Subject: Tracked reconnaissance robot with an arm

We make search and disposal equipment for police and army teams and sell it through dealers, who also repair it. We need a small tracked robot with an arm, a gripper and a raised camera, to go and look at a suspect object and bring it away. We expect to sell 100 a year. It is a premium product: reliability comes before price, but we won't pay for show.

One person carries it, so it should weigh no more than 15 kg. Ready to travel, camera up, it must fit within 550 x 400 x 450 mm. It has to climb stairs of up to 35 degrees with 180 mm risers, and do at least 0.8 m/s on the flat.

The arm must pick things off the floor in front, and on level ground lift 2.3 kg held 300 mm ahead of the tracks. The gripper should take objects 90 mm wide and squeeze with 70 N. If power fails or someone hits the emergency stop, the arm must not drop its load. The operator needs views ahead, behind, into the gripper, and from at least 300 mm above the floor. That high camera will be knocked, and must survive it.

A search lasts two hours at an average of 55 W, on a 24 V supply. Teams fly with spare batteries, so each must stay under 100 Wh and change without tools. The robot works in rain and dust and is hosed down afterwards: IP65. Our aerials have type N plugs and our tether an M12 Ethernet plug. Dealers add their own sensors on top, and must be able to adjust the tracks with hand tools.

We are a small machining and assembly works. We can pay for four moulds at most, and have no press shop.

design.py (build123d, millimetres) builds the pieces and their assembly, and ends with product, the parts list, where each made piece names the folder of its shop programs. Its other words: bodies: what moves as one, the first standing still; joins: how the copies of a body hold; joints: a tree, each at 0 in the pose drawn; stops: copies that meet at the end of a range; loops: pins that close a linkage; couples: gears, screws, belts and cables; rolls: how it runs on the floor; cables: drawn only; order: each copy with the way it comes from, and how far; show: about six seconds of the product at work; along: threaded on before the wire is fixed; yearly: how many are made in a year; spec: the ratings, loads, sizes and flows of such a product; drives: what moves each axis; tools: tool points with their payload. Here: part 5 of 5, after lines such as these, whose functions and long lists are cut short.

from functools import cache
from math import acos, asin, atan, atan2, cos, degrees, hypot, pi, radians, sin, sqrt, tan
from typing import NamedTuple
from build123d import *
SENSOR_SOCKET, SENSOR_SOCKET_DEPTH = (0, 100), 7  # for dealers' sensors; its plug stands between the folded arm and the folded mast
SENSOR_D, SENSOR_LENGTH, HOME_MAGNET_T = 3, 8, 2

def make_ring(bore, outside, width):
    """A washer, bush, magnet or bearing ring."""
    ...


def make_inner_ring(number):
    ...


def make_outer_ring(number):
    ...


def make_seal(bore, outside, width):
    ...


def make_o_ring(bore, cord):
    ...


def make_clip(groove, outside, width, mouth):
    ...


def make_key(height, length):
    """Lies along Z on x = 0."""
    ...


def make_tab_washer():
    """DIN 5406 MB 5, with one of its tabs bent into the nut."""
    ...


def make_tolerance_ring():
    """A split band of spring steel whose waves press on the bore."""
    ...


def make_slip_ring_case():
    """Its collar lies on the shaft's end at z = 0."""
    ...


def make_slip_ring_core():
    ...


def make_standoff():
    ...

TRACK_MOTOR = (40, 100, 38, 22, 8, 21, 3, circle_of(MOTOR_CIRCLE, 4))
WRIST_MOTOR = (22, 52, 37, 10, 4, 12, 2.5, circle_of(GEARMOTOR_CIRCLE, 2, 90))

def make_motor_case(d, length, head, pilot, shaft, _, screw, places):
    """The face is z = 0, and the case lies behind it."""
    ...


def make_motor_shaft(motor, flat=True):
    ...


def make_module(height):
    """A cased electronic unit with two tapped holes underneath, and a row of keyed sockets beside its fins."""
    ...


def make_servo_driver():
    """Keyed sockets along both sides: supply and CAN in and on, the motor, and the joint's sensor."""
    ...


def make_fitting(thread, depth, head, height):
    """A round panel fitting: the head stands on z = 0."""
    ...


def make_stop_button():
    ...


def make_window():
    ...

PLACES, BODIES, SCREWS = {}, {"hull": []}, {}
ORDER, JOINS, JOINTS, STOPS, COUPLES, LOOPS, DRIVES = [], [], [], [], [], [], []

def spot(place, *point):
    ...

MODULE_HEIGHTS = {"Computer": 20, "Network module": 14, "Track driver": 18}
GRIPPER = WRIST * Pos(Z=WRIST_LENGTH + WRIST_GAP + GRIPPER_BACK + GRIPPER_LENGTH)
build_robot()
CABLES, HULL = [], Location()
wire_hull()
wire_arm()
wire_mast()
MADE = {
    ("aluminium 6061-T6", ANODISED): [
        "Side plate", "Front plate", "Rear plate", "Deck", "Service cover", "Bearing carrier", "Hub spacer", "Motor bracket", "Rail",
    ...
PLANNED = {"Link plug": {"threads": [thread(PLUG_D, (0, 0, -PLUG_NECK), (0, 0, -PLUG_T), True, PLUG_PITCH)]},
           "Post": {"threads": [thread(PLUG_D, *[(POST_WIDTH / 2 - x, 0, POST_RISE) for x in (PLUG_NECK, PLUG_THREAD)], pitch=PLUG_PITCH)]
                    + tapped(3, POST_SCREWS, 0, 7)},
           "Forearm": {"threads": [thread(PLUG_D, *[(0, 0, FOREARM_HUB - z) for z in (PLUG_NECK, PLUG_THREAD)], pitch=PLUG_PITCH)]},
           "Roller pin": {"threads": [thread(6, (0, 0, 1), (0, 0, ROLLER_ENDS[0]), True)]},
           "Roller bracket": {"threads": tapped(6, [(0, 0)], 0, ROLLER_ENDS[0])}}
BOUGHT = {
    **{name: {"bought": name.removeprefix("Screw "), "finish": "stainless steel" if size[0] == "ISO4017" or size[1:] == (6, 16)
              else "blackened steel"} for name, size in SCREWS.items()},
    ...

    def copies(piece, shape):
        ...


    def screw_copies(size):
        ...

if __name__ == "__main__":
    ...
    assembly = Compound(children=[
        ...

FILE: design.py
        *screw_copies("ISO4762 M2.5x40"),  # Screw ISO4762 M2.5x40
        *screw_copies("ISO4762 M2.5x6"),  # Screw ISO4762 M2.5x6
        *screw_copies("ISO4762 M2.5x8"),  # Screw ISO4762 M2.5x8
        *screw_copies("ISO4762 M2x3"),  # Screw ISO4762 M2x3
        *screw_copies("ISO4762 M2x5"),  # Screw ISO4762 M2x5
        *screw_copies("ISO4762 M3x10"),  # Screw ISO4762 M3x10
        *screw_copies("ISO4762 M3x12"),  # Screw ISO4762 M3x12
        *screw_copies("ISO4762 M4x10"),  # Screw ISO4762 M4x10
        *screw_copies("ISO4762 M4x12"),  # Screw ISO4762 M4x12
        *screw_copies("ISO4762 M4x14"),  # Screw ISO4762 M4x14
        *screw_copies("ISO4762 M4x16"),  # Screw ISO4762 M4x16
        *screw_copies("ISO4762 M4x20"),  # Screw ISO4762 M4x20
        *screw_copies("ISO4762 M4x35"),  # Screw ISO4762 M4x35
        *screw_copies("ISO7380 M2.5x20"),  # Screw ISO7380 M2.5x20
        *screw_copies("ISO7380 M3x5"),  # Screw ISO7380 M3x5
        *screw_copies("ISO7380 M3x6"),  # Screw ISO7380 M3x6
        *screw_copies("ISO7380 M3x8"),  # Screw ISO7380 M3x8
        *screw_copies("ISO7380 M4x6"),  # Screw ISO7380 M4x6
        *screw_copies("ISO7380 M5x8"),  # Screw ISO7380 M5x8
        *screw_copies("TAPPING 2.9x9.5"),  # Screw TAPPING 2.9x9.5
        *copies("Sealing washer", make_ring(4.1, 7.2, 1)),  # Sealing washer
        *copies("Sensor socket", make_fitting(12, SENSOR_SOCKET_DEPTH, 16, 14)),  # Sensor socket
        *copies("Shaft bush", make_ring(15, 17, 15)),  # Shaft bush
        *copies("Shaft key", make_key(5, 20)),  # Shaft key
        *copies("Shaft seal", make_seal(15, 21, 3)),  # Shaft seal
        *copies("Servo driver", make_servo_driver()),  # Servo driver
        *copies("Shoulder O-ring", make_o_ring(44.5, 1.5)),  # Shoulder O-ring
        *copies("Slip ring case", make_slip_ring_case()),  # Slip ring case
        *copies("Slip ring core", make_slip_ring_core()),  # Slip ring core
        *copies("Standoff", make_standoff()),  # Standoff
        *copies("Stop button", make_stop_button()),  # Stop button
        *copies("Tab washer", make_tab_washer()),  # Tab washer
        *copies("Tether socket", make_fitting(12, 7, 16, 14)),  # Tether socket
        *copies("Thrust bearing inner", make_inner_ring("7900")),  # Thrust bearing inner
        *copies("Thrust bearing outer", make_outer_ring("7900")),  # Thrust bearing outer
        *copies("Tilt O-ring", make_o_ring(3, 1)),  # Tilt O-ring
        *copies("Tolerance ring", make_tolerance_ring()),  # Tolerance ring
        *copies("Tip bearing inner", make_inner_ring("688")),  # Tip bearing inner
        *copies("Tip bearing outer", make_outer_ring("688")),  # Tip bearing outer
        *copies("Track driver", make_module(MODULE_HEIGHTS["Track driver"])),  # Track driver
        *copies("Track motor", make_motor_case(*TRACK_MOTOR)),  # Track motor
        *copies("Track motor shaft", make_motor_shaft(TRACK_MOTOR)),  # Track motor shaft
        *copies("Vent", make_fitting(12, 4, 16, 6)),  # Vent
        *copies("Window", make_window()),  # Window
        *copies("Worm bearing inner", make_inner_ring("6800")),  # Worm bearing inner
        *copies("Worm bearing outer", make_outer_ring("6800")),  # Worm bearing outer
        *copies("Worm circlip", make_clip(9.6, 13.2, 1, 1.5)),  # Worm circlip
        *copies("Wrist bearing inner", make_inner_ring("6805")),  # Wrist bearing inner
        *copies("Wrist bearing outer", make_outer_ring("6805")),  # Wrist bearing outer
        *copies("Wrist circlip", make_clip(11.5, 15, 1, 1.5)),  # Wrist circlip
        *copies("Wrist magnet", make_ring(12.06, 15, HOME_MAGNET_T)),  # Wrist magnet
        *copies("Wrist motor", make_motor_case(*WRIST_MOTOR)),  # Wrist motor
        *copies("Wrist motor shaft", make_motor_shaft(WRIST_MOTOR)),  # Wrist motor shaft
    ])

product = {
    "name": "Tracked reconnaissance robot with arm",
    "yearly": 100,
    "pieces": {**{name: {"folder": name.lower().replace(" ", "_"), "material": material, "finish": finish, **PLANNED.get(name, {})}
                  for (material, finish), names in MADE.items() for name in names}, **BOUGHT},
    "bodies": BODIES,
    "joins": JOINS,
    "joints": JOINTS,
    "stops": STOPS,
    "couples": COUPLES,
    "loops": LOOPS,
    "drives": DRIVES,
    "rolls": {"along": [0, -1, 0], "wheels": [[c["drive"], c["between"][1]] for c in COUPLES if c["between"][0].startswith("Main wheel")]},
    "tools": [{"on": "Gripper body-1", "at": spot(GRIPPER, 0, 0, 125), "payload_kg": 2.3}],
    # Rails   PACK    two 7S packs, 25.2 V 3.5 Ah, 15 A each through a fuse and an ideal diode on the power board
    #         DRIVE   24 V 30 A, through a relay whose coil the main switch and the stop button hold on. All drives at their ratings take 20 A;
    #                 the controller keeps the sum of their peaks under 28
    #         BRANCH  DRIVE through a blade fuse each: tracks 10 A each, flippers 4 A each, arm 10 A (7 A with all five motors at their ratings)
    #         +24V    through the main switch's transistor and a 3 A fuse, for the converters and the relay
    #         +12V    converter, 3 A: controller board, radio, drive and mast cameras, lamps, and the sensor socket through a 0.5 A fuse
    #                 on the controller board
    #         MAST    +12V through the stop button's second contact, 0.2 A: pan and tilt motors
    #         +5V     converter, 3 A: network module and computer;  +3V3  regulator on the controller board, 0.1 A
    #         +24V and DRIVE reach the controller board for measuring only, through 10 kilohm each on the power board: 3 mA into a short.
    #                 The plugs of controller (PH 5), radio (XH 2), computer (XH 4), main switch (PH 3) and stop button (PH 2) all differ
    # Track motors, their encoders and brakes: a track driver each (10 A, brake output), 5 mm cable; BRANCH by two leads, CAN by 2 mm cable.
    #   The ideal diodes take no current back, so each driver has a braking resistor
    # Flipper motors: a servo driver on each motor's back, 3 mm cable for BRANCH, 2 mm for CAN; the worms should hold without power,
    #   but the brakes that make sure of it, here and in the arm, are still to be added
    # Yaw, shoulder, elbow and wrist motors: a servo driver each, chained through the shafts by two cores of 0.75 mm2 and a 1.6 mm cable for CAN
    #   and video: the cores from the power board's arm socket, the cable from the controller's. A slip ring of six ways takes 0.6 A, CAN
    #   and video on to the grip's driver and the gripper camera
    # Encoder boards of flippers, yaw, shoulder and elbow: the sine and cosine inputs of that joint's driver, 1.5 mm cable
    # Home sensors of wrist and pan: high through one half turn and low through the other, so they show the way to zero without winding the
    #   cable; to the wrist's driver and the controller's pan socket, 1 mm cable. The tilt finds its zero against the legs, at low current.
    #   Pan and tilt seek their zeros again after their clutches have slipped
    # Pan and tilt motors with encoders, mast camera, LED board: bridge, timers and switch of the controller board, two 1.8 mm cables
    # Stop button: two leads to the relay's coil, two to the controller board. Main switch: two leads. Without DRIVE the track brakes close
    # Computer: serial line, 12 V and the video of mast and gripper from the controller board, 2 mm cable; drive cameras, 2.4 mm cables
    # Network module: computer, tether socket, sensor socket and radio, 2.4 mm cables. Lamps: controller board, two leads each
    # Sensor socket: its 12 V from the controller board, 2 mm cable
    "cables": CABLES,
    "order": ORDER,
    "show": [
        {"move": {"roll": 250, "front flippers": -34, "rear flippers": -30, "pan": 60}, "seconds": 1.4},
        {"move": {"shoulder": 120, "elbow": 85, "yaw": 15, "grip": 10, "pan": 0, "tilt": -25}, "seconds": 1.6},
        {"move": {"grip": -4}, "seconds": 0.6},
        {"move": {"shoulder": 70, "elbow": 75, "yaw": -60, "wrist": 90, "pan": -45, "tilt": 10}, "seconds": 1.4},
        {"move": {"roll": 0, "front flippers": 0, "rear flippers": 0, "shoulder": 0, "elbow": 0, "yaw": 0, "wrist": 0, "pan": 0, "tilt": 0},
         "seconds": 1.6},
    ],
    "spec": {"grams": 15000, "volts": 24, "watts": 55, "ip": 65, "run_hours": 2},
}
